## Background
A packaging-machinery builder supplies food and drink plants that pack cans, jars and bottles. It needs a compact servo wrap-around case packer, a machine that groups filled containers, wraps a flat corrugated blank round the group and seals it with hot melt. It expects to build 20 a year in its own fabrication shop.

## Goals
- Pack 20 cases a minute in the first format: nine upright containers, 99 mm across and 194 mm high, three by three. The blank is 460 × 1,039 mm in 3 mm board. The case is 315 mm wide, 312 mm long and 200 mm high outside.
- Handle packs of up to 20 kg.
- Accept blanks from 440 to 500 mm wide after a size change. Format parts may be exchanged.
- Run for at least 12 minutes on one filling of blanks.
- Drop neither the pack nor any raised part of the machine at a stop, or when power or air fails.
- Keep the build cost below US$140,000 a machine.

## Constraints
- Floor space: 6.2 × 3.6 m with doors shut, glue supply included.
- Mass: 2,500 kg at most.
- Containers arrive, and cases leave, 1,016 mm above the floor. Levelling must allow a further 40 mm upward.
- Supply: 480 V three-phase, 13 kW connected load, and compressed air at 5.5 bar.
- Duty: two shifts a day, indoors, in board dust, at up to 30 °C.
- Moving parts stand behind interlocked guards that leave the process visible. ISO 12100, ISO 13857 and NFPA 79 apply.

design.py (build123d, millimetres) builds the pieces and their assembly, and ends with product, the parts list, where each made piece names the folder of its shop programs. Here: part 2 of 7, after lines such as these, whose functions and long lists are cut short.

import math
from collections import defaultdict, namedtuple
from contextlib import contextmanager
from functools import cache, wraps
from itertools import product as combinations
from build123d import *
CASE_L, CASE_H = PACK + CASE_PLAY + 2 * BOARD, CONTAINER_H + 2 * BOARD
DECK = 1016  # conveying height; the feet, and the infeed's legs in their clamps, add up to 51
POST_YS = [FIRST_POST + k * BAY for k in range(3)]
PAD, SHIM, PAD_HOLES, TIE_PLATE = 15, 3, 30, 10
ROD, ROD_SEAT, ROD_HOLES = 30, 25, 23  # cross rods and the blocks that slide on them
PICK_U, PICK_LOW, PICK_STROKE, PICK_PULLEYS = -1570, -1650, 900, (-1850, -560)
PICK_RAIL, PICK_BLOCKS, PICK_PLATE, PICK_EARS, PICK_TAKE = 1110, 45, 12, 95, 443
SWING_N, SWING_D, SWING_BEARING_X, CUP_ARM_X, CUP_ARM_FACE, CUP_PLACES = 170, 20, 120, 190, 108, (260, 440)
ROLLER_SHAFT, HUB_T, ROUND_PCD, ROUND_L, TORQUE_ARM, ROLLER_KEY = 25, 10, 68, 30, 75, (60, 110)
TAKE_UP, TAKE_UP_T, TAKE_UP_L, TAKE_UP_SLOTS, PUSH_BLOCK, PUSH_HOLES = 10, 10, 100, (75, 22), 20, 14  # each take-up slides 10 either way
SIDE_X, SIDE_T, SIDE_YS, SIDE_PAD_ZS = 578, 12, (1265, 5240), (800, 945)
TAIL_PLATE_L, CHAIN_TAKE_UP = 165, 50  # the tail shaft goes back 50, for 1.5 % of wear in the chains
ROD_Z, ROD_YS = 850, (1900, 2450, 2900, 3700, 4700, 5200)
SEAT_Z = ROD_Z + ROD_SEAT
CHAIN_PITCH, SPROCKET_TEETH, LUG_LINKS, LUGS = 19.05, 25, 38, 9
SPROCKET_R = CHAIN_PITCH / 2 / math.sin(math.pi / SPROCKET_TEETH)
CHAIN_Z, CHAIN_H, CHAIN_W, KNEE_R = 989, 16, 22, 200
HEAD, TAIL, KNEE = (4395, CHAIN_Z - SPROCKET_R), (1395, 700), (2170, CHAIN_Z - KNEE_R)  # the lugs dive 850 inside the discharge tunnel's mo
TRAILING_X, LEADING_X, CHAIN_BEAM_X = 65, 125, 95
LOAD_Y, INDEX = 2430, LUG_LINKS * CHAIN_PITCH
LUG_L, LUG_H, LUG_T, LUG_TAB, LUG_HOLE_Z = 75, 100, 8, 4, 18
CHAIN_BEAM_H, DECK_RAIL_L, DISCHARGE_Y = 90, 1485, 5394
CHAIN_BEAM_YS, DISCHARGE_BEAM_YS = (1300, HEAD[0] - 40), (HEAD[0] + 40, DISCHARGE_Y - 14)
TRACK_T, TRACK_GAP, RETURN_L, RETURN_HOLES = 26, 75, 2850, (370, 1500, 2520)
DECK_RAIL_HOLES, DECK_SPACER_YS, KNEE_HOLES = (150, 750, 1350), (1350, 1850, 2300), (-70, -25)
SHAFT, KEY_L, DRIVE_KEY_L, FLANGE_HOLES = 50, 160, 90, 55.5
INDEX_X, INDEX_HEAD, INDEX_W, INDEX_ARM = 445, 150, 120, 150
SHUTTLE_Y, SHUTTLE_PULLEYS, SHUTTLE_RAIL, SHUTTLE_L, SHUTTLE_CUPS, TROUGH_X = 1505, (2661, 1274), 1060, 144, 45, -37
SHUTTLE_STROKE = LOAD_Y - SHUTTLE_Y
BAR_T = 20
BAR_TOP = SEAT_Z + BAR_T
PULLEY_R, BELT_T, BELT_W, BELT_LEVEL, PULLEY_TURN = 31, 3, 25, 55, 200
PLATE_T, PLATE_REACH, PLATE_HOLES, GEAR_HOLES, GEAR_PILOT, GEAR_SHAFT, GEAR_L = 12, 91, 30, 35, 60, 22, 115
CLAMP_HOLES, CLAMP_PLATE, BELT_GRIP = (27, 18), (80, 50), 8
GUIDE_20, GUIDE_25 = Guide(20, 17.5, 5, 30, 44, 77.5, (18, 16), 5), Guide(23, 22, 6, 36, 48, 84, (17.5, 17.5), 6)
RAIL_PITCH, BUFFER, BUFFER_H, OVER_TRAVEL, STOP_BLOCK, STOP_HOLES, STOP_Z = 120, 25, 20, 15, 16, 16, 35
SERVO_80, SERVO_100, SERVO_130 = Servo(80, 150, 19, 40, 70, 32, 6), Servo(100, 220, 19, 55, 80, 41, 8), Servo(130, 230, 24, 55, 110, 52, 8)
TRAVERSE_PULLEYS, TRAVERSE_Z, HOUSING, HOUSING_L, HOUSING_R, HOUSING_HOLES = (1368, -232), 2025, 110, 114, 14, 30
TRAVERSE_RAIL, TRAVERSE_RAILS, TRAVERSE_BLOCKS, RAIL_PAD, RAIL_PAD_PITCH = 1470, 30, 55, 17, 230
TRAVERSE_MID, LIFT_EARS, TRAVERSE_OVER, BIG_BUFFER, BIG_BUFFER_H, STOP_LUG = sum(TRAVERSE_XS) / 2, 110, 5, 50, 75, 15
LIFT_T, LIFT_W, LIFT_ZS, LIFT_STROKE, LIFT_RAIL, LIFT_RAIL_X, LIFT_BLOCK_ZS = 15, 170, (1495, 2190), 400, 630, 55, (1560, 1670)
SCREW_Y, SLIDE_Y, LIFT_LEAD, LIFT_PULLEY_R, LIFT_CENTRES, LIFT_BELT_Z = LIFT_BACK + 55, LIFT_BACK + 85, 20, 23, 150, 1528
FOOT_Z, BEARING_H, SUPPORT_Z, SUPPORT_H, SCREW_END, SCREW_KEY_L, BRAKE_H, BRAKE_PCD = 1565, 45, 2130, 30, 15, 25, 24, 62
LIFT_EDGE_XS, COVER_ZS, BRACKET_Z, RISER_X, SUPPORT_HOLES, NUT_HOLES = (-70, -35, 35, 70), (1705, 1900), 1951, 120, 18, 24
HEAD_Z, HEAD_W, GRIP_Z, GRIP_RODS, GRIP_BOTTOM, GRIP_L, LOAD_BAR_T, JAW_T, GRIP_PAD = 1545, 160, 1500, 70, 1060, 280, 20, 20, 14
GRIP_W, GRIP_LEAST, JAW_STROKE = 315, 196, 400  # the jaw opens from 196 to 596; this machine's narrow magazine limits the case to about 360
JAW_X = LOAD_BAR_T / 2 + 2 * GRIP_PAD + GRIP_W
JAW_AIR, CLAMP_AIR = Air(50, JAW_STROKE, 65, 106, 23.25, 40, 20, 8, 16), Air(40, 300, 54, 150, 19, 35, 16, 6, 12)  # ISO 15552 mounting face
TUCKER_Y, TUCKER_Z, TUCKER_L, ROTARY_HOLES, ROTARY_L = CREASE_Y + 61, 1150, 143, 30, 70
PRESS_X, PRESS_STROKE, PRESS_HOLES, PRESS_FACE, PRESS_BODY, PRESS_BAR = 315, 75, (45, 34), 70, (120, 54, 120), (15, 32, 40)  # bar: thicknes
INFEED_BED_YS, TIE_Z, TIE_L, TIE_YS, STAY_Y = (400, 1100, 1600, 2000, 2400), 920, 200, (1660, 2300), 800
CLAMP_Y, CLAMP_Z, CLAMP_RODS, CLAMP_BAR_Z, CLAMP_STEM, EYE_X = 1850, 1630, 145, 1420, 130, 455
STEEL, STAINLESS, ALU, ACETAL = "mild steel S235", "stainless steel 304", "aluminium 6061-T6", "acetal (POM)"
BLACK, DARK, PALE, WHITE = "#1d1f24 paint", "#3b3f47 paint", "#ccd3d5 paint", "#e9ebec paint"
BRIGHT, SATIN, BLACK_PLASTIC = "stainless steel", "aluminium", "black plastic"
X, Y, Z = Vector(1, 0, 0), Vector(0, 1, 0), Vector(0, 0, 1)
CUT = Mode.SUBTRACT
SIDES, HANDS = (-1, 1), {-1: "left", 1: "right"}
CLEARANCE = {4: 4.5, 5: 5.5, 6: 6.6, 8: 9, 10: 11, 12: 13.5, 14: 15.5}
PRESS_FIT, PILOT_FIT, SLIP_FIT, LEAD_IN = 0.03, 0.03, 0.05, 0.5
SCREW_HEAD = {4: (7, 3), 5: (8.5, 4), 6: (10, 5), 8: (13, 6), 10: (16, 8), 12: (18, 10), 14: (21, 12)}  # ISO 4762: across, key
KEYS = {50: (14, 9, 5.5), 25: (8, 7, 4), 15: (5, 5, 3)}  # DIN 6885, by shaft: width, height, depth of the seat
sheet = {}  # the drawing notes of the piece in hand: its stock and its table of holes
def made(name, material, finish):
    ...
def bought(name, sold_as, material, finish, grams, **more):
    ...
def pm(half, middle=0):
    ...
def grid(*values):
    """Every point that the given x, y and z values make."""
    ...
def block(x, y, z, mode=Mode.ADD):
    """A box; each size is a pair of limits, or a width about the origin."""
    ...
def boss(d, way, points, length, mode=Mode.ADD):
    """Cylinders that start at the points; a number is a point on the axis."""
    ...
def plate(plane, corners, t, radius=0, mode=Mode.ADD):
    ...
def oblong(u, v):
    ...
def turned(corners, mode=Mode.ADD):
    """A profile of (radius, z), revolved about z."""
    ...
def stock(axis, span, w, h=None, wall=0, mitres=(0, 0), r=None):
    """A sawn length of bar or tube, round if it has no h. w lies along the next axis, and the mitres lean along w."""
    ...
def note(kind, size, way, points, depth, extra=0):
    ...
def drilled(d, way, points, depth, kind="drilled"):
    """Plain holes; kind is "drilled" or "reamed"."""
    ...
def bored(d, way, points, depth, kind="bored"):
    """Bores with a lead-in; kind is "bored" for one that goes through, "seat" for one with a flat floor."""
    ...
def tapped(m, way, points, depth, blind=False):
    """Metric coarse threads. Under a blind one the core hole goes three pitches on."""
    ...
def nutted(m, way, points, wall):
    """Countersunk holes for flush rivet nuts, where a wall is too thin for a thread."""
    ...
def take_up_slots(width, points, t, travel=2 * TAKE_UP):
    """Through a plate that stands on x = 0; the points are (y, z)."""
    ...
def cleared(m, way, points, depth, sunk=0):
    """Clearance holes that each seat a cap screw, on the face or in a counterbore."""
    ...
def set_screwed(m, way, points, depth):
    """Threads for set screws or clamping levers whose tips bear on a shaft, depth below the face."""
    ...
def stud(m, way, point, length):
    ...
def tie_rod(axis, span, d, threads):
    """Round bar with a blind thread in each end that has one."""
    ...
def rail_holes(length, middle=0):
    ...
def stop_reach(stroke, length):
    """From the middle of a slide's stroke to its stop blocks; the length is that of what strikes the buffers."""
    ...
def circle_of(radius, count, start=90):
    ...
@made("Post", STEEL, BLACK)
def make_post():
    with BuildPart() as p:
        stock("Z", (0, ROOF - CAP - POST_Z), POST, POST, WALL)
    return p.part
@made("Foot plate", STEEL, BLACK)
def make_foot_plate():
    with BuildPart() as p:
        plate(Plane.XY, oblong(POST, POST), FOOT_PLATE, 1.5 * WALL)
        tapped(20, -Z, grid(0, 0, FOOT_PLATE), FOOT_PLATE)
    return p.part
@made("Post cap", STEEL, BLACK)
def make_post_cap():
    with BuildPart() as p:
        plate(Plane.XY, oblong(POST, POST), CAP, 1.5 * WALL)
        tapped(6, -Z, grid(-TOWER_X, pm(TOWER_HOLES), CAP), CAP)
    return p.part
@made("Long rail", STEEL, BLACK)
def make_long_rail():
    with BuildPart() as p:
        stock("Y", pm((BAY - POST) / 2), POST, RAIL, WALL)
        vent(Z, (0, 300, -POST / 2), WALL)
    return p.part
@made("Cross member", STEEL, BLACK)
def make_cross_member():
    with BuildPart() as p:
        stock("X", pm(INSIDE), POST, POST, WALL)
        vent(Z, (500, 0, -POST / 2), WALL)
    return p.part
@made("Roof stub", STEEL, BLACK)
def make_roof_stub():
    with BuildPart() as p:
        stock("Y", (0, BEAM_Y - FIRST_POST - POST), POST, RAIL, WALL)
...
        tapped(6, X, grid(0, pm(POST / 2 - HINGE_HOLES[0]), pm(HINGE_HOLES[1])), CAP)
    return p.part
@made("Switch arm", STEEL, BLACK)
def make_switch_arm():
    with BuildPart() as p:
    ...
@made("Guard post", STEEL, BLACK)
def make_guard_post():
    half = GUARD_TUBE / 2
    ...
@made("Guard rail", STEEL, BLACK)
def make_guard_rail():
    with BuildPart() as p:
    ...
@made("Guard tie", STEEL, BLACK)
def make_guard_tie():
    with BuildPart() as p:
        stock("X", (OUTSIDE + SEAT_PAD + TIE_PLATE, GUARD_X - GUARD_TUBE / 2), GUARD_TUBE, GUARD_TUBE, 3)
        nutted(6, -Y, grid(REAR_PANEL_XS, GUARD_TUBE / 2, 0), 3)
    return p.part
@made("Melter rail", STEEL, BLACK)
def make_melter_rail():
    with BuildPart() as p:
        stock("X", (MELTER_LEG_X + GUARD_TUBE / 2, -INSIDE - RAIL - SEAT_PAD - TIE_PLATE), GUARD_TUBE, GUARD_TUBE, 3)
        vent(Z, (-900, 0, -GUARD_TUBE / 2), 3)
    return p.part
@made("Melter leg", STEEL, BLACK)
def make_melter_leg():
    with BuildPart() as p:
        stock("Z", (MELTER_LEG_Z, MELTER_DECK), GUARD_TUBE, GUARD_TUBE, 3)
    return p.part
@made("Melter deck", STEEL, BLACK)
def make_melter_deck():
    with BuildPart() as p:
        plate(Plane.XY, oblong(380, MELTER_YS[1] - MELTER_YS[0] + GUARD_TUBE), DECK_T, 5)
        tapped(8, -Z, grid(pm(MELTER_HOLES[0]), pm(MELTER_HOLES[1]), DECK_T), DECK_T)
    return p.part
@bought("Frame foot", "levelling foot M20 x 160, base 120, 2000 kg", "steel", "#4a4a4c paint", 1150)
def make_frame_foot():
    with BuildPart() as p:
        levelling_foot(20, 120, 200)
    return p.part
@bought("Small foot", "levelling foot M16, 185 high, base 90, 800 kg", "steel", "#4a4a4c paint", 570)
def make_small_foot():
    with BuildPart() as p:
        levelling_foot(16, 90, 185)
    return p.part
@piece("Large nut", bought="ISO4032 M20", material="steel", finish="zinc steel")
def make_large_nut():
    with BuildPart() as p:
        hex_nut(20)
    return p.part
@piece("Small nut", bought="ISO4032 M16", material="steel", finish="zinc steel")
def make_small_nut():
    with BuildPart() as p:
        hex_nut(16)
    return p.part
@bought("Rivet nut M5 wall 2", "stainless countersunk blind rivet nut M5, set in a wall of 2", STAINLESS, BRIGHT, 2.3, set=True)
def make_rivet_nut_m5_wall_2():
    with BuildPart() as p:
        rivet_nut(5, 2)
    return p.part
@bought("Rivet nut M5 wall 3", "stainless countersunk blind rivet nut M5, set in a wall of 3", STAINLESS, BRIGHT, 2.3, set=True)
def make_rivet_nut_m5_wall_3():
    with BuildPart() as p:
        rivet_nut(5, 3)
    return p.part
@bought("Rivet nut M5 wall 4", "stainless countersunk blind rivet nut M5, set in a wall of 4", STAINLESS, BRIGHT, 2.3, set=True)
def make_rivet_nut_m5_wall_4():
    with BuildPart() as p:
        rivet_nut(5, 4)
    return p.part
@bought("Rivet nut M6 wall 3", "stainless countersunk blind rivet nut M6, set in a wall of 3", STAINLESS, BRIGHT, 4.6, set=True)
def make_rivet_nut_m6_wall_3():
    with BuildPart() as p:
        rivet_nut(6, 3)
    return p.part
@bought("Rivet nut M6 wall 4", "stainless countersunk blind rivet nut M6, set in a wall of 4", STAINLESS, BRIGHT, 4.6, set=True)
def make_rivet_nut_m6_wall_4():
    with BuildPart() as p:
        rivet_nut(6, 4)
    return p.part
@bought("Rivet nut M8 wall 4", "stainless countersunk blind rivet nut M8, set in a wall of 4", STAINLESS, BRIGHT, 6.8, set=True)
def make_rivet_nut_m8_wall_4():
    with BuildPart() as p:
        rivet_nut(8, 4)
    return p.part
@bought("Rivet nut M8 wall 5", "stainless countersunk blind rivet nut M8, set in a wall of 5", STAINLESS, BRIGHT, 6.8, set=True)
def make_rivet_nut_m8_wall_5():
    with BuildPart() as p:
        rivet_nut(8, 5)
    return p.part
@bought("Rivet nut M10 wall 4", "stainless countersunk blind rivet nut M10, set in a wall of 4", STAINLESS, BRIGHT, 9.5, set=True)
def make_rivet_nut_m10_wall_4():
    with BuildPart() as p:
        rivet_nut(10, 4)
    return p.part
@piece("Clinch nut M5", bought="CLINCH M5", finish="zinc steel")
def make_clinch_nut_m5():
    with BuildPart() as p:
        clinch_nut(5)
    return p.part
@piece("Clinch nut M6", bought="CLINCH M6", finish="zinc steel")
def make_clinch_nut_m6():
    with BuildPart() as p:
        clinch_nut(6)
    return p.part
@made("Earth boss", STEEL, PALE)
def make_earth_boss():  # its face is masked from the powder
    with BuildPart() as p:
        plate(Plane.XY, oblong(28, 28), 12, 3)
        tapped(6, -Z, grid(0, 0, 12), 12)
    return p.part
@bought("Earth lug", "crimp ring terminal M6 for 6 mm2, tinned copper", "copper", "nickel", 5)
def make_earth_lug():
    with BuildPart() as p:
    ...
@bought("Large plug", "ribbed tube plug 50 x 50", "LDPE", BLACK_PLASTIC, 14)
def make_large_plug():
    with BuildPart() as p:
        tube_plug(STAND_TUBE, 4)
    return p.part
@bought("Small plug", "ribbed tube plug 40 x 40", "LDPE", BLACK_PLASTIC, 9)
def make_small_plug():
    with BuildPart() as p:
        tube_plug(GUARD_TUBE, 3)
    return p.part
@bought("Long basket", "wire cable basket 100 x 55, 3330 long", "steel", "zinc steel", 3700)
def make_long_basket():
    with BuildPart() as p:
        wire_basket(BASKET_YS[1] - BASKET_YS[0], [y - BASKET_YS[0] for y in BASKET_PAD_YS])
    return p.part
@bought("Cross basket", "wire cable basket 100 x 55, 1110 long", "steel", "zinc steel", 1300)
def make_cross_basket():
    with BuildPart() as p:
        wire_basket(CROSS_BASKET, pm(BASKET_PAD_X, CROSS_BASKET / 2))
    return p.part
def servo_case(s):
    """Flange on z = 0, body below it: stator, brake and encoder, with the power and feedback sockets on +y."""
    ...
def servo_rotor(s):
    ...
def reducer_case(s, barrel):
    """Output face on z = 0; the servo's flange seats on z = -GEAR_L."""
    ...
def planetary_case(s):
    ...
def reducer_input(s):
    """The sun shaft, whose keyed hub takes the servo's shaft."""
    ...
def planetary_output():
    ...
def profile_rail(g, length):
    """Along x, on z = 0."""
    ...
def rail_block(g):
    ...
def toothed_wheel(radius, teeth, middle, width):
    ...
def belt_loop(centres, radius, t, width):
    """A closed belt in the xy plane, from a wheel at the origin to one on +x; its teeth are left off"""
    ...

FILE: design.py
def air_cylinder(a, round_barrel):
    """Front face on z = 0, rod toward +z, ports on +y."""
    length = a.dead + a.stroke
    for z in (-30, -length):
        plate(Plane.XY.offset(z), oblong(a.cap, a.cap), 30, 5)
    if round_barrel:
        boss(a.bore + 5, Z, 30 - length, length - 60)
        boss(18, -Z, length, 35)
    else:
        plate(Plane.XY.offset(30 - length), oblong(a.cap - 3, a.cap - 3), length - 60, 8)
    boss(a.collar, Z, 0, 14)
    boss(13, Y, grid(0, a.cap / 2 - 1, (-15, 15 - length)), 12)
    boss(a.bore, Z, 30 - length, length - 60, CUT)
    boss(a.rod + 0.2, Z, -30, 44, CUT)
    for z in (-50, 50 - length):  # end switches, on the side away from the ports
        block(8, (-a.bore / 2 - 1, -a.cap / 2 - 4), pm(15, z))
    tapped(a.screw, -Z, grid(pm(a.holes), pm(a.holes), 0), 16, blind=True)


def piston_rod(a, out, shoulder):
    """The piston is out by so much; the rod's shoulder then stands at z = shoulder."""
    rear = 30.1 - a.dead - a.stroke + out
    boss(a.bore - 0.2, Z, rear, a.dead - 60.2)
    boss(a.rod, Z, rear, shoulder - rear)
    stud(a.thread, Z, (0, 0, shoulder), 18)  # ordered with a short coarse thread


PICK_SERVO = "AC servo motor 0.4 kW 480 V, 1.27 N m, 6000 rpm, flange 80, with brake and multi-turn absolute encoder, IP65"
SHUTTLE_SERVO = "AC servo motor 0.4 kW 480 V, 1.27 N m, 6000 rpm, flange 80, with multi-turn absolute encoder, IP65"
LOADER_SERVO = "AC servo motor 1.5 kW 480 V, 4.8 N m, 6000 rpm, with brake and multi-turn absolute encoder, IP65"
INDEX_SERVO = "AC servo motor 3 kW 480 V, 9.5 N m, 4500 rpm, with multi-turn absolute encoder, IP65"
PICK_GEAR, SHUTTLE_GEAR = "planetary gearbox 90, 10:1, for an 80 flange", "planetary gearbox 90, 5:1, for an 80 flange"
TRAVERSE_GEAR, INDEX_GEAR = "planetary gearbox 90, 5:1, for a 100 flange", "right-angle bevel and planetary gearbox 150, 20:1, keyed hollow shaft 50, torque arm, for a 130 flange"


@bought("Pick servo", PICK_SERVO, "aluminium", BLACK, 2400)
def make_pick_servo():
    with BuildPart() as p:
        servo_case(SERVO_80)
    return p.part


@bought("Pick rotor", PICK_SERVO, "steel", "steel", 600)
def make_pick_rotor():
    with BuildPart() as p:
        servo_rotor(SERVO_80)
    return p.part


@bought("Shuttle servo", SHUTTLE_SERVO, "aluminium", BLACK, 2200)
def make_shuttle_servo():
    with BuildPart() as p:
        servo_case(SERVO_80)
    return p.part


@bought("Shuttle rotor", SHUTTLE_SERVO, "steel", "steel", 600)
def make_shuttle_rotor():
    with BuildPart() as p:
        servo_rotor(SERVO_80)
    return p.part


@bought("Loader servo", LOADER_SERVO, "aluminium", BLACK, 5000)
def make_loader_servo():
    with BuildPart() as p:
        servo_case(SERVO_100)
    return p.part


@bought("Loader rotor", LOADER_SERVO, "steel", "steel", 1600)
def make_loader_rotor():
    with BuildPart() as p:
        servo_rotor(SERVO_100)
    return p.part


@bought("Index servo", INDEX_SERVO, "aluminium", BLACK, 8800)
def make_index_servo():
    with BuildPart() as p:
        servo_case(SERVO_130)
    return p.part


@bought("Index rotor", INDEX_SERVO, "steel", "steel", 3000)
def make_index_rotor():
    with BuildPart() as p:
        servo_rotor(SERVO_130)
    return p.part


@bought("Pick gearbox", PICK_GEAR, "steel", SATIN, 2300)
def make_pick_gearbox():
    with BuildPart() as p:
        planetary_case(SERVO_80)
    return p.part


@bought("Pick sun shaft", PICK_GEAR, "steel", "steel", 450)
def make_pick_sun_shaft():
    with BuildPart() as p:
        reducer_input(SERVO_80)
    return p.part


@bought("Pick planet carrier", PICK_GEAR, "steel", "steel", 800)
def make_pick_planet_carrier():
    with BuildPart() as p:
        planetary_output()
    return p.part


@bought("Shuttle gearbox", SHUTTLE_GEAR, "steel", SATIN, 2300)
def make_shuttle_gearbox():
    with BuildPart() as p:
        planetary_case(SERVO_80)
    return p.part


@bought("Shuttle sun shaft", SHUTTLE_GEAR, "steel", "steel", 450)
def make_shuttle_sun_shaft():
    with BuildPart() as p:
        reducer_input(SERVO_80)
    return p.part


@bought("Shuttle planet carrier", SHUTTLE_GEAR, "steel", "steel", 800)
def make_shuttle_planet_carrier():
    with BuildPart() as p:
        planetary_output()
    return p.part


@bought("Traverse gearbox", TRAVERSE_GEAR, "steel", SATIN, 2300)
def make_traverse_gearbox():
    with BuildPart() as p:
        planetary_case(SERVO_100)
    return p.part


@bought("Traverse sun shaft", TRAVERSE_GEAR, "steel", "steel", 450)
def make_traverse_sun_shaft():
    with BuildPart() as p:
        reducer_input(SERVO_100)
    return p.part


@bought("Traverse planet carrier", TRAVERSE_GEAR, "steel", "steel", 800)
def make_traverse_planet_carrier():
    with BuildPart() as p:
        planetary_output()
    return p.part


@bought("Index gearbox", INDEX_GEAR, "aluminium", SATIN, 9500)
def make_index_gearbox():  # hung on the head shaft, which runs along x; the servo stands below
    side, middle, reach = INDEX_W / 2, INDEX_HEAD / 2, SIDE_X - INDEX_X
    with BuildPart() as p:
        plate(Plane.YZ.offset(-side), oblong(INDEX_HEAD, (0, INDEX_HEAD)), INDEX_W, 15)
        reducer_case(SERVO_130, 115)
        block((side - 5, side + 5), (-INDEX_ARM, -55), pm(18, middle))
        boss(36, X, grid(side - 5, -INDEX_ARM, middle), reach - side + 5)
        boss(70.2, X, grid(-side, 0, middle), INDEX_W, CUT)
        boss(30.4, Z, -6, middle, CUT)
        cleared(12, X, grid(side - 5, -INDEX_ARM, middle), reach - side + 5)
    return p.part


@bought("Index sun shaft", INDEX_GEAR, "steel", "steel", 1100)
def make_index_sun_shaft():
    with BuildPart() as p:
        reducer_input(SERVO_130)
        boss(50, Z, 60 - GEAR_L, GEAR_L - 65.7)
        boss(30, Z, -6, 6 + INDEX_HEAD / 2 - 35.3)
    return p.part


@bought("Index gear hub", INDEX_GEAR, "steel", "steel", 1900)
def make_index_gear_hub():
    side = INDEX_W / 2
    with BuildPart() as p:
        boss(70, X, -side - 16, INDEX_W + 16)
        boss(SHAFT, X, -side - 16, INDEX_W + 16, CUT)
        block((-side - 16, side), KEYS[SHAFT][0], (0, SHAFT / 2 + 3.8), CUT)
        set_screwed(8, -Y, grid(-side - 8, 35, 0), 35 - SHAFT / 2)
    return p.part


@bought("Pick rail", f"profile rail and carriage 20, {PICK_RAIL} long", "bearing steel", "ground steel", 2450)
def make_pick_rail():
    with BuildPart() as p:
        profile_rail(GUIDE_20, PICK_RAIL)
    return p.part


@bought("Pick block", f"profile rail and carriage 20, {PICK_RAIL} long", "bearing steel", "ground steel", 300)
def make_pick_block():
    with BuildPart() as p:
        rail_block(GUIDE_20)
    return p.part


@bought("Shuttle rail", f"profile rail and carriage 20, {SHUTTLE_RAIL} long", "bearing steel", "ground steel", 2340)
def make_shuttle_rail():
    with BuildPart() as p:
        profile_rail(GUIDE_20, SHUTTLE_RAIL)
    return p.part


@bought("Shuttle block", f"profile rail and carriage 20, {SHUTTLE_RAIL} long", "bearing steel", "ground steel", 300)
def make_shuttle_block():
    with BuildPart() as p:
        rail_block(GUIDE_20)
    return p.part


@bought("Lift rail", f"profile rail and carriage 20, {LIFT_RAIL} long", "bearing steel", "ground steel", 1390)
def make_lift_rail():
    with BuildPart() as p:
        profile_rail(GUIDE_20, LIFT_RAIL)
    return p.part


@bought("Lift block", f"profile rail and carriage 20, {LIFT_RAIL} long", "bearing steel", "ground steel", 300)
def make_lift_block():
    with BuildPart() as p:
        rail_block(GUIDE_20)
    return p.part


@bought("Traverse rail", f"profile rail and carriage 25, {TRAVERSE_RAIL} long", "bearing steel", "ground steel", 4710)
def make_traverse_rail():
    with BuildPart() as p:
        profile_rail(GUIDE_25, TRAVERSE_RAIL)
    return p.part


@bought("Traverse block", f"profile rail and carriage 25, {TRAVERSE_RAIL} long", "bearing steel", "ground steel", 500)
def make_traverse_block():
    with BuildPart() as p:
        rail_block(GUIDE_25)
    return p.part


@bought("Buffer", "rubber buffer 25 x 20 with M6 stud", "rubber", "black rubber", 20)
def make_buffer():
    with BuildPart() as p:
        boss(BUFFER, Z, 0, BUFFER_H)
        stud(6, -Z, (0, 0, 0), 10)
    return p.part


@bought("Traverse buffer", "cellular polyurethane stop buffer 50 x 75 with a bonded striking plate and M10 stud, 190 J in a squeeze of 50", "rubber", "black rubber", 170)
def make_traverse_buffer():
    with BuildPart() as p:
        turned([(0, 0), (BIG_BUFFER / 2, 0), (BIG_BUFFER / 2, BIG_BUFFER_H - 6), (BIG_BUFFER / 2 - 4, BIG_BUFFER_H), (0, BIG_BUFFER_H)])
        stud(10, -Z, (0, 0, 0), STOP_LUG)
    return p.part


@bought("Belt grip", "toothed clamp plate for an AT10 belt 25 wide, 80 long, 8 teeth", "aluminium", SATIN, 85)
def make_belt_grip():  # lies inside the loop, in mesh; its teeth are left off with the belt's
    with BuildPart() as p:
        plate(Plane.XY, oblong(*CLAMP_PLATE), BELT_GRIP, 3)
        drilled(CLEARANCE[5], Z, grid(pm(CLAMP_HOLES[0]), pm(CLAMP_HOLES[1]), 0), BELT_GRIP)
    return p.part


@bought("Drive pulley", "timing pulley AT10, 20 teeth, 25 mm belt, bore 22, keyway", "aluminium", SATIN, 260)
def make_drive_pulley():
    with BuildPart() as p:
        toothed_wheel(PULLEY_R, 20, BELT_LEVEL, BELT_W)
        boss(46, Z, 22, 19)
        boss(GEAR_SHAFT, Z, 0, 80, CUT)
        block((0, GEAR_SHAFT / 2 + 2.8), 6, (0, 80), CUT)
        set_screwed(6, -X, grid(23, 0, 31), 23 - GEAR_SHAFT / 2 - 2.5)
    return p.part


IDLER = "toothed idler AT10, 20 teeth, on two ball bearings and an eccentric tensioning sleeve that its M12 stud clamps"


@bought("Idler stud", IDLER, "steel", "zinc steel", 265)
def make_idler_stud():
    with BuildPart() as p:
        plate(Plane.XY.offset(PLATE_T), circle_of(17, 6), BELT_LEVEL - PLATE_T - 15.2)
        boss(20, Z, PLATE_T, BELT_LEVEL + 4)
        boss(28, Z, BELT_LEVEL + 15.2, 3)
        stud(12, -Z, (0, 0, PLATE_T), PLATE_T)
    return p.part


@bought("Idler wheel", IDLER, "aluminium", SATIN, 260)
def make_idler_wheel():
    with BuildPart() as p:
        toothed_wheel(PULLEY_R, 20, BELT_LEVEL, BELT_W)
        boss(20.1, Z, 0, 80, CUT)
    return p.part


@bought("Pick belt", "steel-cord timing belt AT10, 25 wide, for the pick", "rubber", "black rubber", 270)
def make_pick_belt():
    with BuildPart() as p:
        belt_loop(abs(PICK_PULLEYS[1] - PICK_PULLEYS[0]), PULLEY_R, BELT_T, BELT_W)
    return p.part


@bought("Shuttle belt", "steel-cord timing belt AT10, 25 wide, for the shuttle", "rubber", "black rubber", 285)
def make_shuttle_belt():
    with BuildPart() as p:
        belt_loop(abs(SHUTTLE_PULLEYS[1] - SHUTTLE_PULLEYS[0]), PULLEY_R, BELT_T, BELT_W)
    return p.part


@bought("Traverse belt", "steel-cord timing belt AT10, 25 wide, for the traverse", "rubber", "black rubber", 360)
def make_traverse_belt():
    with BuildPart() as p:
        belt_loop(abs(TRAVERSE_PULLEYS[1] - TRAVERSE_PULLEYS[0]), PULLEY_R, BELT_T, BELT_W)
    return p.part


@bought("Lift belt", "timing belt AT5, 16 wide, endless, 450 long", "rubber", "black rubber", 16)
def make_lift_belt():
    with BuildPart() as p:
        belt_loop(LIFT_CENTRES, LIFT_PULLEY_R, 2, 16)
    return p.part


def lift_pulley(bore, width, key):
    """width, key: how wide the key is, and how far it stands out of the shaft."""
    toothed_wheel(LIFT_PULLEY_R, 30, 0, 16)
    boss(40, -Z, 10.5, 12)
    boss(bore, Z, -23, 34, CUT)
    block((0, bore / 2 + key + 0.3), width, (-23, 11), CUT)
    set_screwed(5, -X, grid(20, 0, -16.5), 20 - bore / 2 - key)


@bought("Motor pulley", "timing pulley AT5, 30 teeth, bore 19, keyway", "aluminium", SATIN, 100)
def make_motor_pulley():
    with BuildPart() as p:
        lift_pulley(SERVO_100.shaft, 6, 2.5)
    return p.part


@bought("Screw pulley", "timing pulley AT5, 30 teeth, bore 15, keyway", "aluminium", SATIN, 110)
def make_screw_pulley():
    with BuildPart() as p:
        lift_pulley(SCREW_END, KEYS[SCREW_END][0], 2)
    return p.part


BALL_SCREW = "ball screw and nut 20 x 20, thread 550 long, both ends keyed, with fixed and floating end bearings, 11.1 kN"
SCREW_BOTTOM, BRAKE_Z = LIFT_BELT_Z - 10.5, SUPPORT_Z + SUPPORT_H
SCREW_KEY_ZS = (LIFT_BELT_Z + 8, BRAKE_Z + 1 + SCREW_KEY_L / 2)


@bought("Ball screw", BALL_SCREW, "bearing steel", "bright steel", 1500)
def make_ball_screw():
    width, _, depth = KEYS[SCREW_END]
    with BuildPart() as p:
        boss(20, Z, FOOT_Z + LIFT_T, SUPPORT_Z - FOOT_Z - LIFT_T)
        boss(SCREW_END, Z, SCREW_BOTTOM, BRAKE_Z + SCREW_KEY_L + 3 - SCREW_BOTTOM)
        with BuildSketch(Plane.YZ.offset(SCREW_END / 2 - depth)) as seats:
            with Locations(*[(0, z) for z in SCREW_KEY_ZS]):
                SlotOverall(SCREW_KEY_L, width - PRESS_FIT, rotation=90)
        extrude(seats.sketch, depth, mode=CUT)
        tapped(6, Z, grid(0, 0, SCREW_BOTTOM), 14, blind=True)
    return p.part


@bought("End washer", "shaft end washer 28 x 3 for M6", "steel", "zinc steel", 14)
def make_end_washer():
    with BuildPart() as p:
        boss(28, Z, 0, 3)
        cleared(6, -Z, grid(0, 0, 3), 3)
    return p.part


LIFT_BRAKE = "spring-applied holding brake 24 V 12 W, 3.2 N m, keyed hub 15"


@bought("Screw brake", LIFT_BRAKE, "steel", "blackened steel", 520)
def make_screw_brake():  # on the screw itself, so that it holds the head's 1.6 N m without the belt
    with BuildPart() as p:
        boss(72, Z, 0, BRAKE_H)
        boss(12, X, grid(34, 0, BRAKE_H / 2), 10)  # plug
        boss(33, Z, 0.8, BRAKE_H - 1.6, CUT)
        boss(24, Z, 0, BRAKE_H, CUT)
        cleared(4, -Z, [Vector(x, y, BRAKE_H) for x, y in circle_of(BRAKE_PCD / 2, 3, -90)], BRAKE_H)
    return p.part


@bought("Brake hub", LIFT_BRAKE, "steel", "steel", 110)
def make_brake_hub():
    with BuildPart() as p:
        boss(32.8, Z, 1, BRAKE_H - 2)
        boss(SCREW_END, Z, 0, BRAKE_H, CUT)
        block((0, SCREW_END / 2 + 2.3), KEYS[SCREW_END][0], (0, BRAKE_H), CUT)
    return p.part


@bought("Ball nut", BALL_SCREW, "bearing steel", "grey steel", 380)
def make_ball_nut():
    with BuildPart() as p:
        boss(36, -Z, 0, 45)
        plate(Plane.XY, oblong(62, 44), 10, 12)
        boss(20.1, Z, -45, 55, CUT)
        cleared(6, -Z, grid(pm(NUT_HOLES), 0, 10), 10, 6)
    return p.part


@bought("Fixed bearing", BALL_SCREW, "steel", "blackened steel", 330)
def make_fixed_bearing():
    with BuildPart() as p:
        plate(Plane.XY.offset(-12), oblong(52, 52), 12, 6)
        boss(40, Z, 0, LIFT_T)
        boss(15.05, Z, -12, 12 + LIFT_T, CUT)
        cleared(5, Z, grid(pm(SUPPORT_HOLES), pm(SUPPORT_HOLES), -12), 12)
    return p.part


@bought("Floating bearing", BALL_SCREW, "bearing steel", "bright steel", 30)
def make_floating_bearing():
    with BuildPart() as p:
        boss(32, Z, 0, 9)
        boss(15.05, Z, 0, 9, CUT)
    return p.part


FLANGE_UNIT, ROUND_UNIT = "square four-bolt ball bearing unit UCF210 with set screws, for a shaft of 50, cast housing", "round flanged ball bearing unit, shaft 25, white polymer housing, three bolts"


@bought("Flange housing", FLANGE_UNIT, "cast iron", DARK, 2200)
def make_flange_housing():
    with BuildPart() as p:
        plate(Plane.XY, oblong(143, 143), 18, 16)
        turned([(0, 18), (58, 18), (52, 40), (0, 40)])
        boss(62.2, Z, 0, 40, CUT)
        cleared(14, -Z, grid(pm(FLANGE_HOLES), pm(FLANGE_HOLES), 18), 18)
    return p.part


@bought("Flange insert", FLANGE_UNIT, "bearing steel", "bright steel", 420)
def make_flange_insert():
    with BuildPart() as p:
        boss(62, Z, 3, 52)
        boss(SHAFT, Z, 0, 55, CUT)
        set_screwed(8, -X, grid(31, 0, 47), 31 - SHAFT / 2)
    return p.part


@bought("Round housing", ROUND_UNIT, "PBT", "white plastic", 150)
def make_round_housing():
    with BuildPart() as p:
        turned([(17.1, 0), (42, 0), (42, 10), (27, 12), (25, ROUND_L), (17.1, ROUND_L)])
        cleared(6, -Z, [Vector(x, y, 12) for x, y in circle_of(ROUND_PCD / 2, 3, 0)], 12, 1)
    return p.part


@bought("Round insert", ROUND_UNIT, "bearing steel", "bright steel", 110)
def make_round_insert():
    with BuildPart() as p:
        boss(34, Z, 1, ROUND_L + 9)
        boss(ROLLER_SHAFT, Z, 0, ROUND_L + 10, CUT)
        set_screwed(6, -Y, grid(0, 17, ROUND_L + 5), 17 - ROLLER_SHAFT / 2)
    return p.part


WORM_SPAN = (48, 128)


def worm_gearmotor(motor_d, motor_l):
    """Hung on the shaft, which runs along z from the side plate's face; the torque arm lies on +x and the motor on -y."""
    middle = sum(WORM_SPAN) / 2
    plate(Plane.XY.offset(WORM_SPAN[0]), oblong((-50, 50), (-62, 50)), WORM_SPAN[1] - WORM_SPAN[0], 12)
    boss(70, -Y, grid(0, -60, middle), 25)
    boss(motor_d, -Y, grid(0, -85, middle), motor_l - 45)
    boss(motor_d + 6, -Y, grid(0, -40 - motor_l, middle), 45)
    block(70, (-165, -95), (middle, middle + motor_d / 2 + 28))
    block((0, TORQUE_ARM), 20, (WORM_SPAN[0], WORM_SPAN[0] + 10))
    boss(20, Z, grid(TORQUE_ARM, 0, 0), WORM_SPAN[0] + 10)
    boss(42.2, Z, WORM_SPAN[0], WORM_SPAN[1] - WORM_SPAN[0], CUT)
    cleared(8, -Z, grid(TORQUE_ARM, 0, WORM_SPAN[0] + 10), WORM_SPAN[0] + 10)


def worm_output():
    boss(42, Z, WORM_SPAN[0], WORM_SPAN[1] - WORM_SPAN[0] + 16)
    boss(ROLLER_SHAFT, Z, WORM_SPAN[0], WORM_SPAN[1], CUT)
    block((0, ROLLER_SHAFT / 2 + 3.3), KEYS[ROLLER_SHAFT][0], (WORM_SPAN[0], ROLLER_KEY[1] + 5), CUT)
    set_screwed(8, -X, grid(21, 0, WORM_SPAN[1] + 8), 21 - ROLLER_SHAFT / 2)


MAGAZINE_MOTOR = "worm gear motor 480 V 0.18 kW, 60:1, 28 rpm, 35 N m, keyed hollow shaft 25, torque arm"
INFEED_MOTOR = "worm gear motor 480 V 0.37 kW, 40:1, 42 rpm, 55 N m, keyed hollow shaft 25, torque arm"


@bought("Magazine gearmotor", MAGAZINE_MOTOR, "aluminium", WHITE, 6500)
def make_magazine_gearmotor():
    with BuildPart() as p:
        worm_gearmotor(104, 170)
    return p.part


@bought("Magazine gear hub", MAGAZINE_MOTOR, "steel", "steel", 650)
def make_magazine_gear_hub():
    with BuildPart() as p:
        worm_output()
    return p.part


@bought("Infeed gearmotor", INFEED_MOTOR, "aluminium", PALE, 9500)
def make_infeed_gearmotor():
    with BuildPart() as p:
        worm_gearmotor(124, 200)
    return p.part


@bought("Infeed gear hub", INFEED_MOTOR, "steel", "steel", 650)
def make_infeed_gear_hub():
    with BuildPart() as p:
        worm_output()
    return p.part


JAW_CYLINDER = "ISO air cylinder 50 x 400, extended rod, with two end switches and with check valves that keep its grip when the air fails, 905 N in at 5.5 bar"
CLAMP_CYLINDER = "round air cylinder 40 x 300, with two end switches and a throttle check valve with vent button that keeps its rod in when the air fails, 754 N at 6 bar"
GUIDED_CYLINDER = "guided air cylinder 40 x 75, with two end switches and a throttle check valve with vent button that keeps its slide in when the air fails, 754 N at 6 bar"
ROTARY_ACTUATOR = "pneumatic rotary actuator, hollow shaft 20, adjustable stops with shock absorbers of 10 J, two end switches, a throttle check valve with vent button in one port, 10 N m at 6 bar"


@bought("Jaw cylinder", JAW_CYLINDER, "aluminium", SATIN, 2300)
def make_jaw_cylinder():
    with BuildPart() as p:
        air_cylinder(JAW_AIR, False)
    return p.part


@bought("Jaw piston", JAW_CYLINDER, "steel", "chrome", 2100)
def make_jaw_piston():
    with BuildPart() as p:
        piston_rod(JAW_AIR, GRIP_W - GRIP_LEAST, JAW_X + LOAD_BAR_T / 2)
    return p.part


@bought("Clamp cylinder", CLAMP_CYLINDER, "stainless steel", SATIN, 1200)
def make_clamp_cylinder():
    with BuildPart() as p:
        air_cylinder(CLAMP_AIR, True)
    return p.part


@bought("Clamp piston", CLAMP_CYLINDER, "steel", "chrome", 1100)
def make_clamp_piston():
    with BuildPart() as p:
        piston_rod(CLAMP_AIR, CLAMP_AIR.stroke / 2, CLAMP_Z + 15 - CLAMP_BAR_Z - BAR_T)
    return p.part


@bought("Press cylinder", GUIDED_CYLINDER, "aluminium", SATIN, 1700)
def make_press_cylinder():
    with BuildPart() as p:
        block(*PRESS_BODY)
        boss(16.2, Z, grid((-28, 0, 28), 0, -50), 110, CUT)
        boss(13, X, grid(PRESS_BODY[0] / 2, 0, pm(40)), 10)
        with Locations(*grid(PRESS_BODY[0] / 2 + 2, 18, pm(30))):  # end switches
            Box(4, 6, 30)
        cleared(8, -Y, grid(pm(PRESS_HOLES[0]), PRESS_BODY[1] / 2, 0), PRESS_BODY[1])
        tapped(8, Z, grid(pm(PRESS_HOLES[0]), 0, -PRESS_BODY[2] / 2), 16, blind=True)
    return p.part


@bought("Press slide", GUIDED_CYLINDER, "steel", "chrome", 1100)
def make_press_slide():
    with BuildPart() as p:
        plate(Plane.XY.offset(PRESS_BODY[2] / 2), oblong(118, 82), 10, 4)
        boss(16, Z, grid((-28, 0, 28), 0, -49.9), 110)
        cleared(6, Z, grid(pm(PRESS_HOLES[0]), pm(PRESS_HOLES[1]), PRESS_BODY[2] / 2), 10)
    return p.part


@bought("Rotary actuator", ROTARY_ACTUATOR, "aluminium", SATIN, 950)
def make_rotary_actuator():
    with BuildPart() as p:
        plate(Plane.XY, oblong(78, 78), ROTARY_L, 6)
        boss(13, X, grid(39, pm(14), ROTARY_L / 2), 8)
        with Locations(*grid(41, 0, pm(22, ROTARY_L / 2))):  # end switches
            Box(4, 30, 6)
        boss(36.2, Z, 0, ROTARY_L, CUT)
        cleared(6, -Z, grid(pm(ROTARY_HOLES), pm(ROTARY_HOLES), ROTARY_L), ROTARY_L)
    return p.part


@bought("Rotary hub", ROTARY_ACTUATOR, "steel", "steel", 420)
def make_rotary_hub():
    with BuildPart() as p:
        boss(36, Z, 1, ROTARY_L + 15)
        boss(SWING_D, Z, 0, ROTARY_L + 16, CUT)
        set_screwed(8, -X, grid(18, 0, ROTARY_L + 8), 8)
    return p.part


CUP_H = 41


@bought("Suction cup", "bellows suction cup 50 mm, 1.5 folds, silicone, M10 male, 66 N", "silicone rubber", "#3f6fb5 rubber", 35)
def make_suction_cup():
    with BuildPart() as p:
        stud(10, -Z, (0, 0, 0), 9)
        turned([(0, 0), (9, 0), (9, 12), (23, 20), (14, 28), (25, CUP_H), (22, CUP_H), (11, 28), (19, 20), (6, 14), (0, 14)])
        boss(5, Z, -9, 24, CUT)
    return p.part


def push_in_fitting(tube):
    stud(10, -Z, (0, 0, 0), 9)
    plate(Plane.XY, circle_of(8, 6), 14)
    boss(5, Z, -9, 12, CUT)
    boss(tube, Z, 3, 11, CUT)


@bought("Vacuum fitting", "push-in fitting M10, tube 8", "brass", "nickel", 14)
def make_vacuum_fitting():
    with BuildPart() as p:
        push_in_fitting(8)
    return p.part


@bought("Small fitting", "push-in fitting M10, tube 4", "brass", "nickel", 18)
def make_small_fitting():
    with BuildPart() as p:
        push_in_fitting(4)
    return p.part


@bought("Linear bush", "flanged linear ball bush, triple length, shaft 25, 150 N m", "steel", "steel", 850)
def make_linear_bush():
    with BuildPart() as p:
        boss(62, Z, 0, 8)
        boss(40, Z, 0, 165)
        boss(25.05, Z, 0, 165, CUT)
        cleared(5, -Z, [Vector(x, y, 8) for x, y in circle_of(25.5, 4, 45)], 8)
    return p.part


def clamping_lever():
    """The stud's tip is the origin."""
    stud(8, Z, (0, 0, 0), 25)
    turned([(0, 25), (9, 25), (8, 48), (0, 50)])
    plate(Plane.XZ.offset(-5), [(0, 38), (62, 52), (62, 60), (0, 48)], 10)


@bought("Orange lever", "adjustable clamping lever M8 x 25, orange", "zinc", "#e2541c paint", 70)
def make_orange_lever():
    with BuildPart() as p:
        clamping_lever()
    return p.part


@bought("Black lever", "adjustable clamping lever M8 x 25, black", "zinc", BLACK, 70)
def make_black_lever():
    with BuildPart() as p:
        clamping_lever()
    return p.part


# ---------------------------------------------------------------- lug conveyor
def push_holes(y, z):
    """For the block whose screw pushes on a take-up plate that ends at y."""
    return grid(0, y + TAKE_UP + PUSH_BLOCK / 2, pm(PUSH_HOLES, z))


@made("Push block", STAINLESS, BRIGHT)
def make_push_block():  # the end of its take-up plate lies at y = 0
    with BuildPart() as p:
        plate(Plane.YZ.offset(-6), oblong((TAKE_UP, TAKE_UP + PUSH_BLOCK), 48), 12, 2)
        cleared(6, X, [point - X * 6 for point in push_holes(0, 0)], 12)
        set_screwed(6, -Y, grid(0, TAKE_UP + PUSH_BLOCK, 0), TAKE_UP + PUSH_BLOCK)
    return p.part


@bought("Take-up screw", "socket head cap screw M6 x 80, threaded to the head", "steel", "zinc steel", 16)
def make_take_up_screw():  # its tip is the origin
    length = TAKE_UP + PUSH_BLOCK + CHAIN_TAKE_UP
    with BuildPart() as p:
        stud(6, Z, (0, 0, 0), length)
        boss(SCREW_HEAD[6][0], Z, length, 6)
        plate(Plane.XY.offset(length + 2.7), circle_of(SCREW_HEAD[6][1] / math.sqrt(3), 6), 6, mode=CUT)
    return p.part


@made("Tail plate", STEEL, "zinc steel")
def make_tail_plate():  # takes the tail bearing's screws, and is pushed back to tighten the chains
    with BuildPart() as p:
        plate(Plane.YZ, [(-75, -75), (75, -75), (TAIL_PLATE_L, -15), (TAIL_PLATE_L, 15), (75, 75), (-75, 75)], SIDE_T, 6)
        tapped(14, X, grid(0, pm(FLANGE_HOLES), pm(FLANGE_HOLES)), SIDE_T)
    return p.part


@made("Side plate", STEEL, BLACK)
def make_side_plate():
    front, rear = SIDE_YS
    seats = [(y, z) for post in POST_YS for y in pm(PAD_HOLES, post) for z in SIDE_PAD_ZS]
    with BuildPart() as p:
        plate(Plane.YZ, [(front, 620), (1640, 620), (1840, 740), (rear, 740), (rear, 1005), (front, 1005)], SIDE_T, 15)
        take_up_slots(12, seats, SIDE_T, 6)  # room for the frame's welding errors
        note("slotted", 10, X, [(0, y, z) for y, z in seats], SIDE_T)
        cleared(10, X, grid(0, ROD_YS, ROD_Z) + grid(0, TIE_YS, TIE_Z), SIDE_T)
        tapped(14, X, grid(0, pm(FLANGE_HOLES, HEAD[0]), pm(FLANGE_HOLES, HEAD[1])), SIDE_T)
        take_up_slots(CLEARANCE[14], combinations(pm(FLANGE_HOLES, TAIL[0] + (TAKE_UP - CHAIN_TAKE_UP) / 2), pm(FLANGE_HOLES, TAIL[1])), SIDE_T, TAKE_UP + CHAIN_TAKE_UP)
        tapped(6, X, push_holes(TAIL[0] + TAIL_PLATE_L, TAIL[1]), SIDE_T)
        tapped(12, X, grid(0, HEAD[0] - INDEX_ARM, HEAD[1]), SIDE_T)
    return p.part


@made("Cross rod", STAINLESS, BRIGHT)
def make_cross_rod():
    with BuildPart() as p:
        tie_rod("X", pm(SIDE_X), ROD, (10, 10))
    return p.part


@made("Rod block", ALU, SATIN)
def make_rod_block():
    with BuildPart() as p:
        plate(Plane.YZ.offset(-15), oblong(64, 2 * ROD_SEAT), 30, 3)
        bored(ROD + 0.1, -X, grid(15, 0, 0), 30)
        cleared(8, Z, grid(0, pm(ROD_HOLES), -ROD_SEAT), 2 * ROD_SEAT)
        set_screwed(8, Z, grid(0, 0, -ROD_SEAT), ROD_SEAT - ROD / 2)
    return p.part

def keyed_shaft(d, span, keyways):
    """Ground bar with tight seats for DIN 6885 keys."""
    width, depth = KEYS[d][0] - PRESS_FIT, KEYS[d][2]
    stock("X", span, d - SLIP_FIT)
    for start, end in keyways:
        with BuildSketch(Plane.XY.offset(d / 2 - depth)) as seat:
            with Locations(((start + end) / 2, 0)):
                SlotOverall(end - start, width)
        extrude(seat.sketch, depth, mode=CUT)
    sheet["slots"] = [(Vector(start + width / 2, 0, d / 2), Vector(end - width / 2, 0, d / 2), width, depth - SLIP_FIT / 2, -Z) for start, end in keyways]


@made("Head shaft", "steel C45", "zinc steel")
def make_head_shaft():
    with BuildPart() as p:
        keyed_shaft(SHAFT, pm(SIDE_X - 2), [pm(KEY_L / 2), pm(DRIVE_KEY_L / 2, INDEX_X)])
    return p.part


@made("Tail shaft", "steel C45", "zinc steel")
def make_tail_shaft():
    with BuildPart() as p:
        keyed_shaft(SHAFT, pm(SIDE_X - 2), [pm(KEY_L / 2)])
    return p.part


def parallel_key(d, length):
    width, height, depth = KEYS[d]
    with BuildSketch(Plane.XY.offset(d / 2 - depth)) as shape:
        SlotOverall(length, width)
    extrude(shape.sketch, height)


@bought("Roller key", "parallel key DIN 6885 A 8 x 7 x 50", "steel", "steel", 21)
def make_roller_key():
    with BuildPart() as p:
        parallel_key(ROLLER_SHAFT, ROLLER_KEY[1] - ROLLER_KEY[0])
    return p.part


@bought("Long key", "parallel key DIN 6885 A 14 x 9 x 160", "steel", "steel", 155)
def make_long_key():
    with BuildPart() as p:
        parallel_key(SHAFT, KEY_L)
    return p.part


@bought("Short key", "parallel key DIN 6885 A 14 x 9 x 90", "steel", "steel", 86)
def make_short_key():
    with BuildPart() as p:
        parallel_key(SHAFT, DRIVE_KEY_L)
    return p.part


@bought("Screw key", "parallel key DIN 6885 A 5 x 5 x 25", "steel", "steel", 4.7)
def make_screw_key():
    with BuildPart() as p:
        parallel_key(SCREW_END, SCREW_KEY_L)
    return p.part


def sprocket(hub, length):
    with BuildSketch(Plane.XY.offset(-5.5)) as teeth:
        Circle(SPROCKET_R + 4.45)
        with PolarLocations(SPROCKET_R + 1, SPROCKET_TEETH):
            Circle(7.1, mode=CUT)
    extrude(teeth.sketch, 11)
    boss(hub, Z, 5.5, length - 5.5)
    boss(SHAFT, Z, -6, length + 6, CUT)


@bought("Sprocket", "sprocket 12B-1, 25 teeth, bore 50, keyway 14", "steel C45", "steel", 1900)
def make_sprocket():
    with BuildPart() as p:
        sprocket(80, 30)
        block((0, SHAFT / 2 + 3.8), KEYS[SHAFT][0], (-6, 30), CUT)
        set_screwed(8, -X, grid(40, 0, 20), 40 - SHAFT / 2 - 3.5)
    return p.part


@bought("Phasing sprocket", "sprocket 12B-1, 25 teeth, with a slit clamp hub, bore 50, 200 N m", "steel C45", "steel", 2500)
def make_phasing_sprocket():  # turns to any angle on the shaft, which sets the pocket between the lugs to any length
    with BuildPart() as p:
        sprocket(96, 40)
        block((0, 50), 100, (12, 14), CUT)
        block((0, 50), 3, (14, 40), CUT)
        boss(SCREW_HEAD[10][0] + 1, Y, grid(35, 13, 27), 40, CUT)
        cleared(10, -Y, grid(35, 13, 27), 11.5)
        tapped(10, -Y, grid(35, -1.5, 27), 38)
    return p.part


WHEELS = [(Vector(*KNEE), KNEE_R), (Vector(*HEAD), SPROCKET_R), (Vector(*TAIL), SPROCKET_R)]


def radial(angle):
    return Vector(math.cos(angle), math.sin(angle))


def chain_runs():
    """In order of travel: each straight run's two wheels, its outward normal, and the angle that the chain then wraps."""
    pairs = list(zip(WHEELS, WHEELS[1:] + WHEELS[:1]))
    normals = [math.atan2((b - a).Y, (b - a).X) + math.acos((ra - rb) / (b - a).length) for (a, ra), (b, rb) in pairs]
    return [(*pair, normal, (normal - following) % math.tau) for pair, normal, following in zip(pairs, normals, normals[1:] + normals[:1])]


def chain_face(out, x):
    """All that lies inside the chain's pitch line, grown by out."""
    edges = []
    for (a, ra), (b, rb), normal, wrap in chain_runs():
        edges += [Edge.make_line(a + radial(normal) * (ra + out), b + radial(normal) * (rb + out)),
                  Edge.make_three_point_arc(*(b + radial(normal - wrap * f) * (rb + out) for f in (0, 0.5, 1)))]
    return Plane.YZ.offset(x) * Face(Wire(edges))


def on_chain(s):
    """The place that lies s along the pitch line from the top of the knee."""
    while True:
        for (a, ra), (b, rb), normal, wrap in chain_runs():
            start, end = a + radial(normal) * ra, b + radial(normal) * rb
            run = (end - start).length
            if s <= run + wrap * rb:
                angle = normal - max(s - run, 0) / rb
                point = start + (end - start) * (s / run) if s <= run else b + radial(angle) * rb
                return Pos(0, point.X, point.Y) * Rot(math.degrees(angle) - 90, 0, 0)
            s -= run + wrap * rb


def lug_places(leading):
    """Each lug's place in the middle of an index, and whether it stays on the straight deck through that index."""
    first = LOAD_Y + INDEX / 2 - KNEE[0] + (1 if leading else -1) * (CASE_L + LUG_L) / 2
    steps = [first + k * INDEX for k in range(LUGS)]
    return [(on_chain(s), s + INDEX / 2 < HEAD[0] - KNEE[0] + CHAIN_PITCH) for s in steps]


def lug_side(side, leading):
    """The lugs are screwed on from the side that is away from the chain beam."""
    return side if leading else -side


LUG_FACE = (LUG_T - LUG_TAB) / 2  # tab and lug together stand on the chain's middle


def lug_links(links, root):
    """The upright tabs of the attachment links; each link is a place and the side of its lug."""
    with Locations(*[place * Pos(-(LUG_FACE + LUG_TAB / 2) * side, 0, (root + 27) / 2) for place, side in links]):
        Box(LUG_TAB, 36, 27 - root)
    for way in SIDES:
        points = [(place * Pos(-LUG_FACE * side, y, LUG_HOLE_Z)).position for place, side in links if side == way for y in pm(CHAIN_PITCH / 2)]
        if points:
            tapped(5, X * -way, points, LUG_TAB)


def lug_chain(side, leading):
    """The loop is drawn as one band with the room for the teeth; its single links are left off"""
    extrude(chain_face(CHAIN_H / 2, -CHAIN_W / 2), CHAIN_W, dir=X)
    extrude(chain_face(-CHAIN_H / 2, -CHAIN_W / 2), CHAIN_W, dir=X, mode=CUT)
    extrude(chain_face(4.5, -6), 12, dir=X, mode=CUT)
    lug_links([(place, lug_side(side, leading)) for place, on_deck in lug_places(leading) if not on_deck], 5)


CHAINS = [(side, side * x, leading) for side in SIDES for x, leading in ((TRAILING_X, False), (LEADING_X, True))]
CHAIN_SET = "matched set of roller chains 12B-1, 342 pitches, with an upright attachment at every 38th"


@bought("Left trailing chain", CHAIN_SET, "steel", "grey steel", 8200)
def make_left_trailing_chain():
    with BuildPart() as p:
        lug_chain(-1, False)
    return p.part


@bought("Left leading chain", CHAIN_SET, "steel", "grey steel", 8200)
def make_left_leading_chain():
    with BuildPart() as p:
        lug_chain(-1, True)
    return p.part


@bought("Right trailing chain", CHAIN_SET, "steel", "grey steel", 8200)
def make_right_trailing_chain():
    with BuildPart() as p:
        lug_chain(1, False)
    return p.part


@bought("Right leading chain", CHAIN_SET, "steel", "grey steel", 8200)
def make_right_leading_chain():
    with BuildPart() as p:
        lug_chain(1, True)
    return p.part


@bought("Deck links", CHAIN_SET, "steel", "grey steel", 205)
def make_deck_links():  # the attachment links that travel along the deck in one index
    with BuildPart() as p:
        lug_links([(Pos(x, 0, 0) * place, lug_side(side, leading)) for side, x, leading in CHAINS for place, on_deck in lug_places(leading) if on_deck], CHAIN_H / 2)
    return p.part


@made("Lug", ALU, SATIN)
def make_lug():
    with BuildPart() as p:
        plate(Plane.YZ.offset(-LUG_T / 2), [(-LUG_L / 2, 9), (LUG_L / 2, 9), (LUG_L / 2, LUG_H), (LUG_L / 2 - 8, LUG_H), (-LUG_L / 2, 22)], LUG_T, 2)
        cleared(5, -X, grid(LUG_T / 2, pm(CHAIN_PITCH / 2), LUG_HOLE_Z), LUG_T)
    return p.part


TRACK_YS, TRACK_Z, KNEE_HOLE_Z = (KNEE[0], HEAD[0] - TRACK_GAP), SEAT_Z + CHAIN_BEAM_H, 140
TRACK_BACK = CHAIN_Z - TRACK_Z
DECK_RAIL_YS = (DISCHARGE_Y - 2 * DECK_RAIL_L, DISCHARGE_Y - DECK_RAIL_L)
DECK_SCREWS = [*DECK_SPACER_YS, *(start + y for start in DECK_RAIL_YS for y in DECK_RAIL_HOLES)]
RETURN_RUN = on_chain(HEAD[0] - KNEE[0] + chain_runs()[0][3] * SPROCKET_R + TRACK_GAP)
HANGER_FEET = [(RETURN_RUN * Pos(0, y, -TRACK_BACK)).position for y in RETURN_HOLES]


def between(span, values):
    return [value for value in values if span[0] < value < span[1]]


def chain_beam(span):
    stock("Y", span, CHAIN_BEAM_H, 30, 4)
    nutted(8, Z, grid(0, [y for rod in between(span, ROD_YS) for y in pm(ROD_HOLES, rod)], -CHAIN_BEAM_H / 2), 4)
    nutted(6, -Z, grid(0, between(span, DECK_SCREWS), CHAIN_BEAM_H / 2), 4)


@made("Chain beam", STAINLESS, BRIGHT)
def make_chain_beam():
    with BuildPart() as p:
        chain_beam(CHAIN_BEAM_YS)
        for side in (-1, 1):
            nutted(6, X * -side, grid(15 * side, [KNEE[0] + y for y in KNEE_HOLES], KNEE[1] + KNEE_HOLE_Z - SEAT_Z - CHAIN_BEAM_H / 2), 4)
    return p.part


@made("Discharge beam", STAINLESS, BRIGHT)
def make_discharge_beam():
    with BuildPart() as p:
        chain_beam(DISCHARGE_BEAM_YS)
    return p.part


def captive_track(span):
    """For two chains, whose pitch line is z = 0. Lips reach over the links with 0.5 of play, so that the lugs can't tip."""
    middle, slot, gap = (LEADING_X - TRAILING_X) / 2, CHAIN_W / 2 + 0.5, (LUG_T + LUG_TAB) / 2 + 0.5
    floor, roof, top = -CHAIN_H / 2, CHAIN_H / 2 + 0.5, CHAIN_H / 2 + 4
    half = [(middle + 16, -TRACK_BACK), (middle + 16, top), (middle + gap, top), (middle + gap, roof), (middle + slot, roof), (middle + slot, floor),
            (middle - slot, floor), (middle - slot, roof), (middle - gap, roof), (middle - gap, top), (13, top), (13, TRACK_T - TRACK_BACK)]
    corners = [(z, x) for x, z in half] + [(z, -x) for x, z in half[::-1]]
    plate(Plane.ZX.offset(span[0]), corners, span[1] - span[0])
    sheet["stock"] = dict(axis="Y", span=span, outline=corners)


@made("Chain track", "HDPE", "#2e7d4f plastic")
def make_chain_track():  # the holes pass the spacers, with room for the plastic to grow
    with BuildPart() as p:
        captive_track(TRACK_YS)
        drilled(24, -Z, grid(0, between(TRACK_YS, DECK_SCREWS), TRACK_T - TRACK_BACK), TRACK_T)
    return p.part


@made("Return track", "HDPE", "#2e7d4f plastic")
def make_return_track():  # the same profile, upside down; it carries the return strands, so that they need no pull against sag
    with BuildPart() as p:
        captive_track((0, RETURN_L))
        drilled(14, -Z, grid(0, RETURN_HOLES, TRACK_T - TRACK_BACK), TRACK_T)
    return p.part


def track_hanger(foot):
    """Its foot is cut to the slope of the return run."""
    slope = (HANGER_FEET[0] - HANGER_FEET[-1]).normalized()
    stock("Z", (foot.Z, SEAT_Z), 20, mitres=(math.degrees(math.asin(slope.Z)), 0))
    tapped(6, Vector(-slope.Z, 0, slope.Y), grid(0, 0, foot.Z), 16, blind=True)


@made("Short hanger", STAINLESS, BRIGHT)
def make_short_hanger():
    with BuildPart() as p:
        track_hanger(HANGER_FEET[0])
    return p.part


@made("Middle hanger", STAINLESS, BRIGHT)
def make_middle_hanger():
    with BuildPart() as p:
        track_hanger(HANGER_FEET[1])
    return p.part


@made("Long hanger", STAINLESS, BRIGHT)
def make_long_hanger():
    with BuildPart() as p:
        track_hanger(HANGER_FEET[2])
    return p.part


@made("Knee shoe", "HDPE", "#2e7d4f plastic")
def make_knee_shoe():
    with BuildPart() as p:
        with BuildSketch(Plane.YZ.offset(-13)):
            Circle(KNEE_R - CHAIN_H / 2)
            Polygon(*oblong((-90, 0), (120, KNEE_R)), align=None, mode=Mode.INTERSECT)
        extrude(amount=26)
        drilled(10, -X, grid(13, KNEE_HOLES, KNEE_HOLE_Z), 26)
    return p.part


@bought("Shoe sleeve", "flanged compression limiter for M6, 26 long", STAINLESS, BRIGHT, 11)
def make_shoe_sleeve():
    with BuildPart() as p:
        turned([(0, -26), (4.95, -26), (4.95, 0), (9, 0), (9, 1), (0, 1)])
        cleared(6, -Z, grid(0, 0, 1), 27)
    return p.part


@made("Deck spacer", ALU, SATIN)
def make_deck_spacer():
    with BuildPart() as p:
        turned([(3.3, 0), (9.5, 0), (10, 0.5), (10, TRACK_T - 0.5), (9.5, TRACK_T), (3.3, TRACK_T)])
    return p.part


DECK_RAIL_H = DECK - TRACK_Z - TRACK_T


def deck_bar(span, screws):
    stock("Y", span, DECK_RAIL_H, 25)
    cleared(6, -Z, grid(0, screws, DECK_RAIL_H / 2), DECK_RAIL_H, 9)


@made("Entry rail", ALU, SATIN)
def make_entry_rail():
    with BuildPart() as p:
        deck_bar((CHAIN_BEAM_YS[0], DECK_RAIL_YS[0]), DECK_SPACER_YS)
    return p.part


@made("Deck rail", ALU, SATIN)
def make_deck_rail():
    with BuildPart() as p:
        deck_bar((1, DECK_RAIL_L), DECK_RAIL_HOLES)
    return p.part


# ---------------------------------------------------------------- blank shuttle and the plates of the belt drives
def pulley_plate():
    plate(Plane.XY, [(-50, -50), (50, -50), (PLATE_REACH + 15, -45), (PLATE_REACH + 15, 45), (50, 50), (-50, 50)], PLATE_T, 6)
    cleared(8, -Z, grid(PLATE_REACH, pm(PLATE_HOLES), PLATE_T), PLATE_T)


@made("Drive plate", ALU, SATIN)
def make_drive_plate():
    with BuildPart() as p:
        pulley_plate()
        bored(GEAR_PILOT + PILOT_FIT, Z, grid(0, 0, 0), PLATE_T)
        cleared(6, -Z, grid(pm(GEAR_HOLES), pm(GEAR_HOLES), PLATE_T), PLATE_T)
    return p.part


@made("Idler plate", ALU, SATIN)
def make_idler_plate():
    with BuildPart() as p:
        pulley_plate()
        tapped(12, -Z, grid(0, 0, PLATE_T), PLATE_T)
    return p.part


SHUTTLE_MID = SHUTTLE_Y + SHUTTLE_STROKE / 2
SHUTTLE_BOLTS = (SHUTTLE_PULLEYS[0] - PLATE_REACH, SHUTTLE_PULLEYS[1] + PLATE_REACH)

SHUTTLE_H = DECK - CUP_H - BAR_TOP - GUIDE_20.top
SHUTTLE_STOPS, SHUTTLE_HOSE_YS, HOSE_FENCE_YS = stop_reach(SHUTTLE_STROKE, SHUTTLE_L), pm(8, SHUTTLE_MID + 50), (1550, 2050, 2380)


@made("Shuttle beam", ALU, SATIN)
def make_shuttle_beam():
    with BuildPart() as p:
        stock("Y", (SHUTTLE_BOLTS[1] - 16, SHUTTLE_BOLTS[0] + 20), BAR_T, 90)
        tapped(5, -Z, grid(0, rail_holes(SHUTTLE_RAIL, SHUTTLE_MID), BAR_T / 2), BAR_T)
        tapped(6, -Z, grid(pm(STOP_HOLES), pm(SHUTTLE_STOPS, SHUTTLE_MID), BAR_T / 2), BAR_T)
        drilled(6, -Z, grid(TROUGH_X, SHUTTLE_HOSE_YS, BAR_T / 2), BAR_T)
        tapped(5, X, grid(-45, HOSE_FENCE_YS, 0), 10, blind=True)
        tapped(8, -Z, grid(pm(PLATE_HOLES), SHUTTLE_BOLTS, BAR_T / 2) + grid(0, [y for rod in ROD_YS[:2] for y in pm(ROD_HOLES, rod)], BAR_T / 2), BAR_T)
    return p.part


LUG_NOTCH = (1840, 1900)  # the lugs' screws are reached through it


@made("Hose fence", STAINLESS, BRIGHT)
def make_hose_fence():  # with the rail it makes a trough, in which the vacuum hoses roll clear of the chains and over the cross rods
    with BuildPart() as p:
        plate(Plane.YZ.offset(-46.5), oblong(pm(SHUTTLE_RAIL / 2 + 20, SHUTTLE_MID), (SEAT_Z + 1, BAR_TOP + 38)), 1.5, 5)
        plate(Plane.YZ.offset(-46.5), oblong(LUG_NOTCH, (BAR_TOP + 20, BAR_TOP + 50)), 1.5, 8, CUT)
        cleared(5, X, grid(-46.5, HOSE_FENCE_YS, SEAT_Z + BAR_T / 2), 1.5)
    return p.part


@made("Stop block", ALU, SATIN)
def make_stop_block():  # holds a buffer in line with the travel
    with BuildPart() as p:
        stock("Z", (0, STOP_Z + 9), STOP_BLOCK, 45)
        cleared(6, -Z, grid(0, pm(STOP_HOLES), STOP_Z + 9), STOP_Z + 9)
        tapped(6, X, grid(-STOP_BLOCK / 2, 0, STOP_Z), STOP_BLOCK)
    return p.part
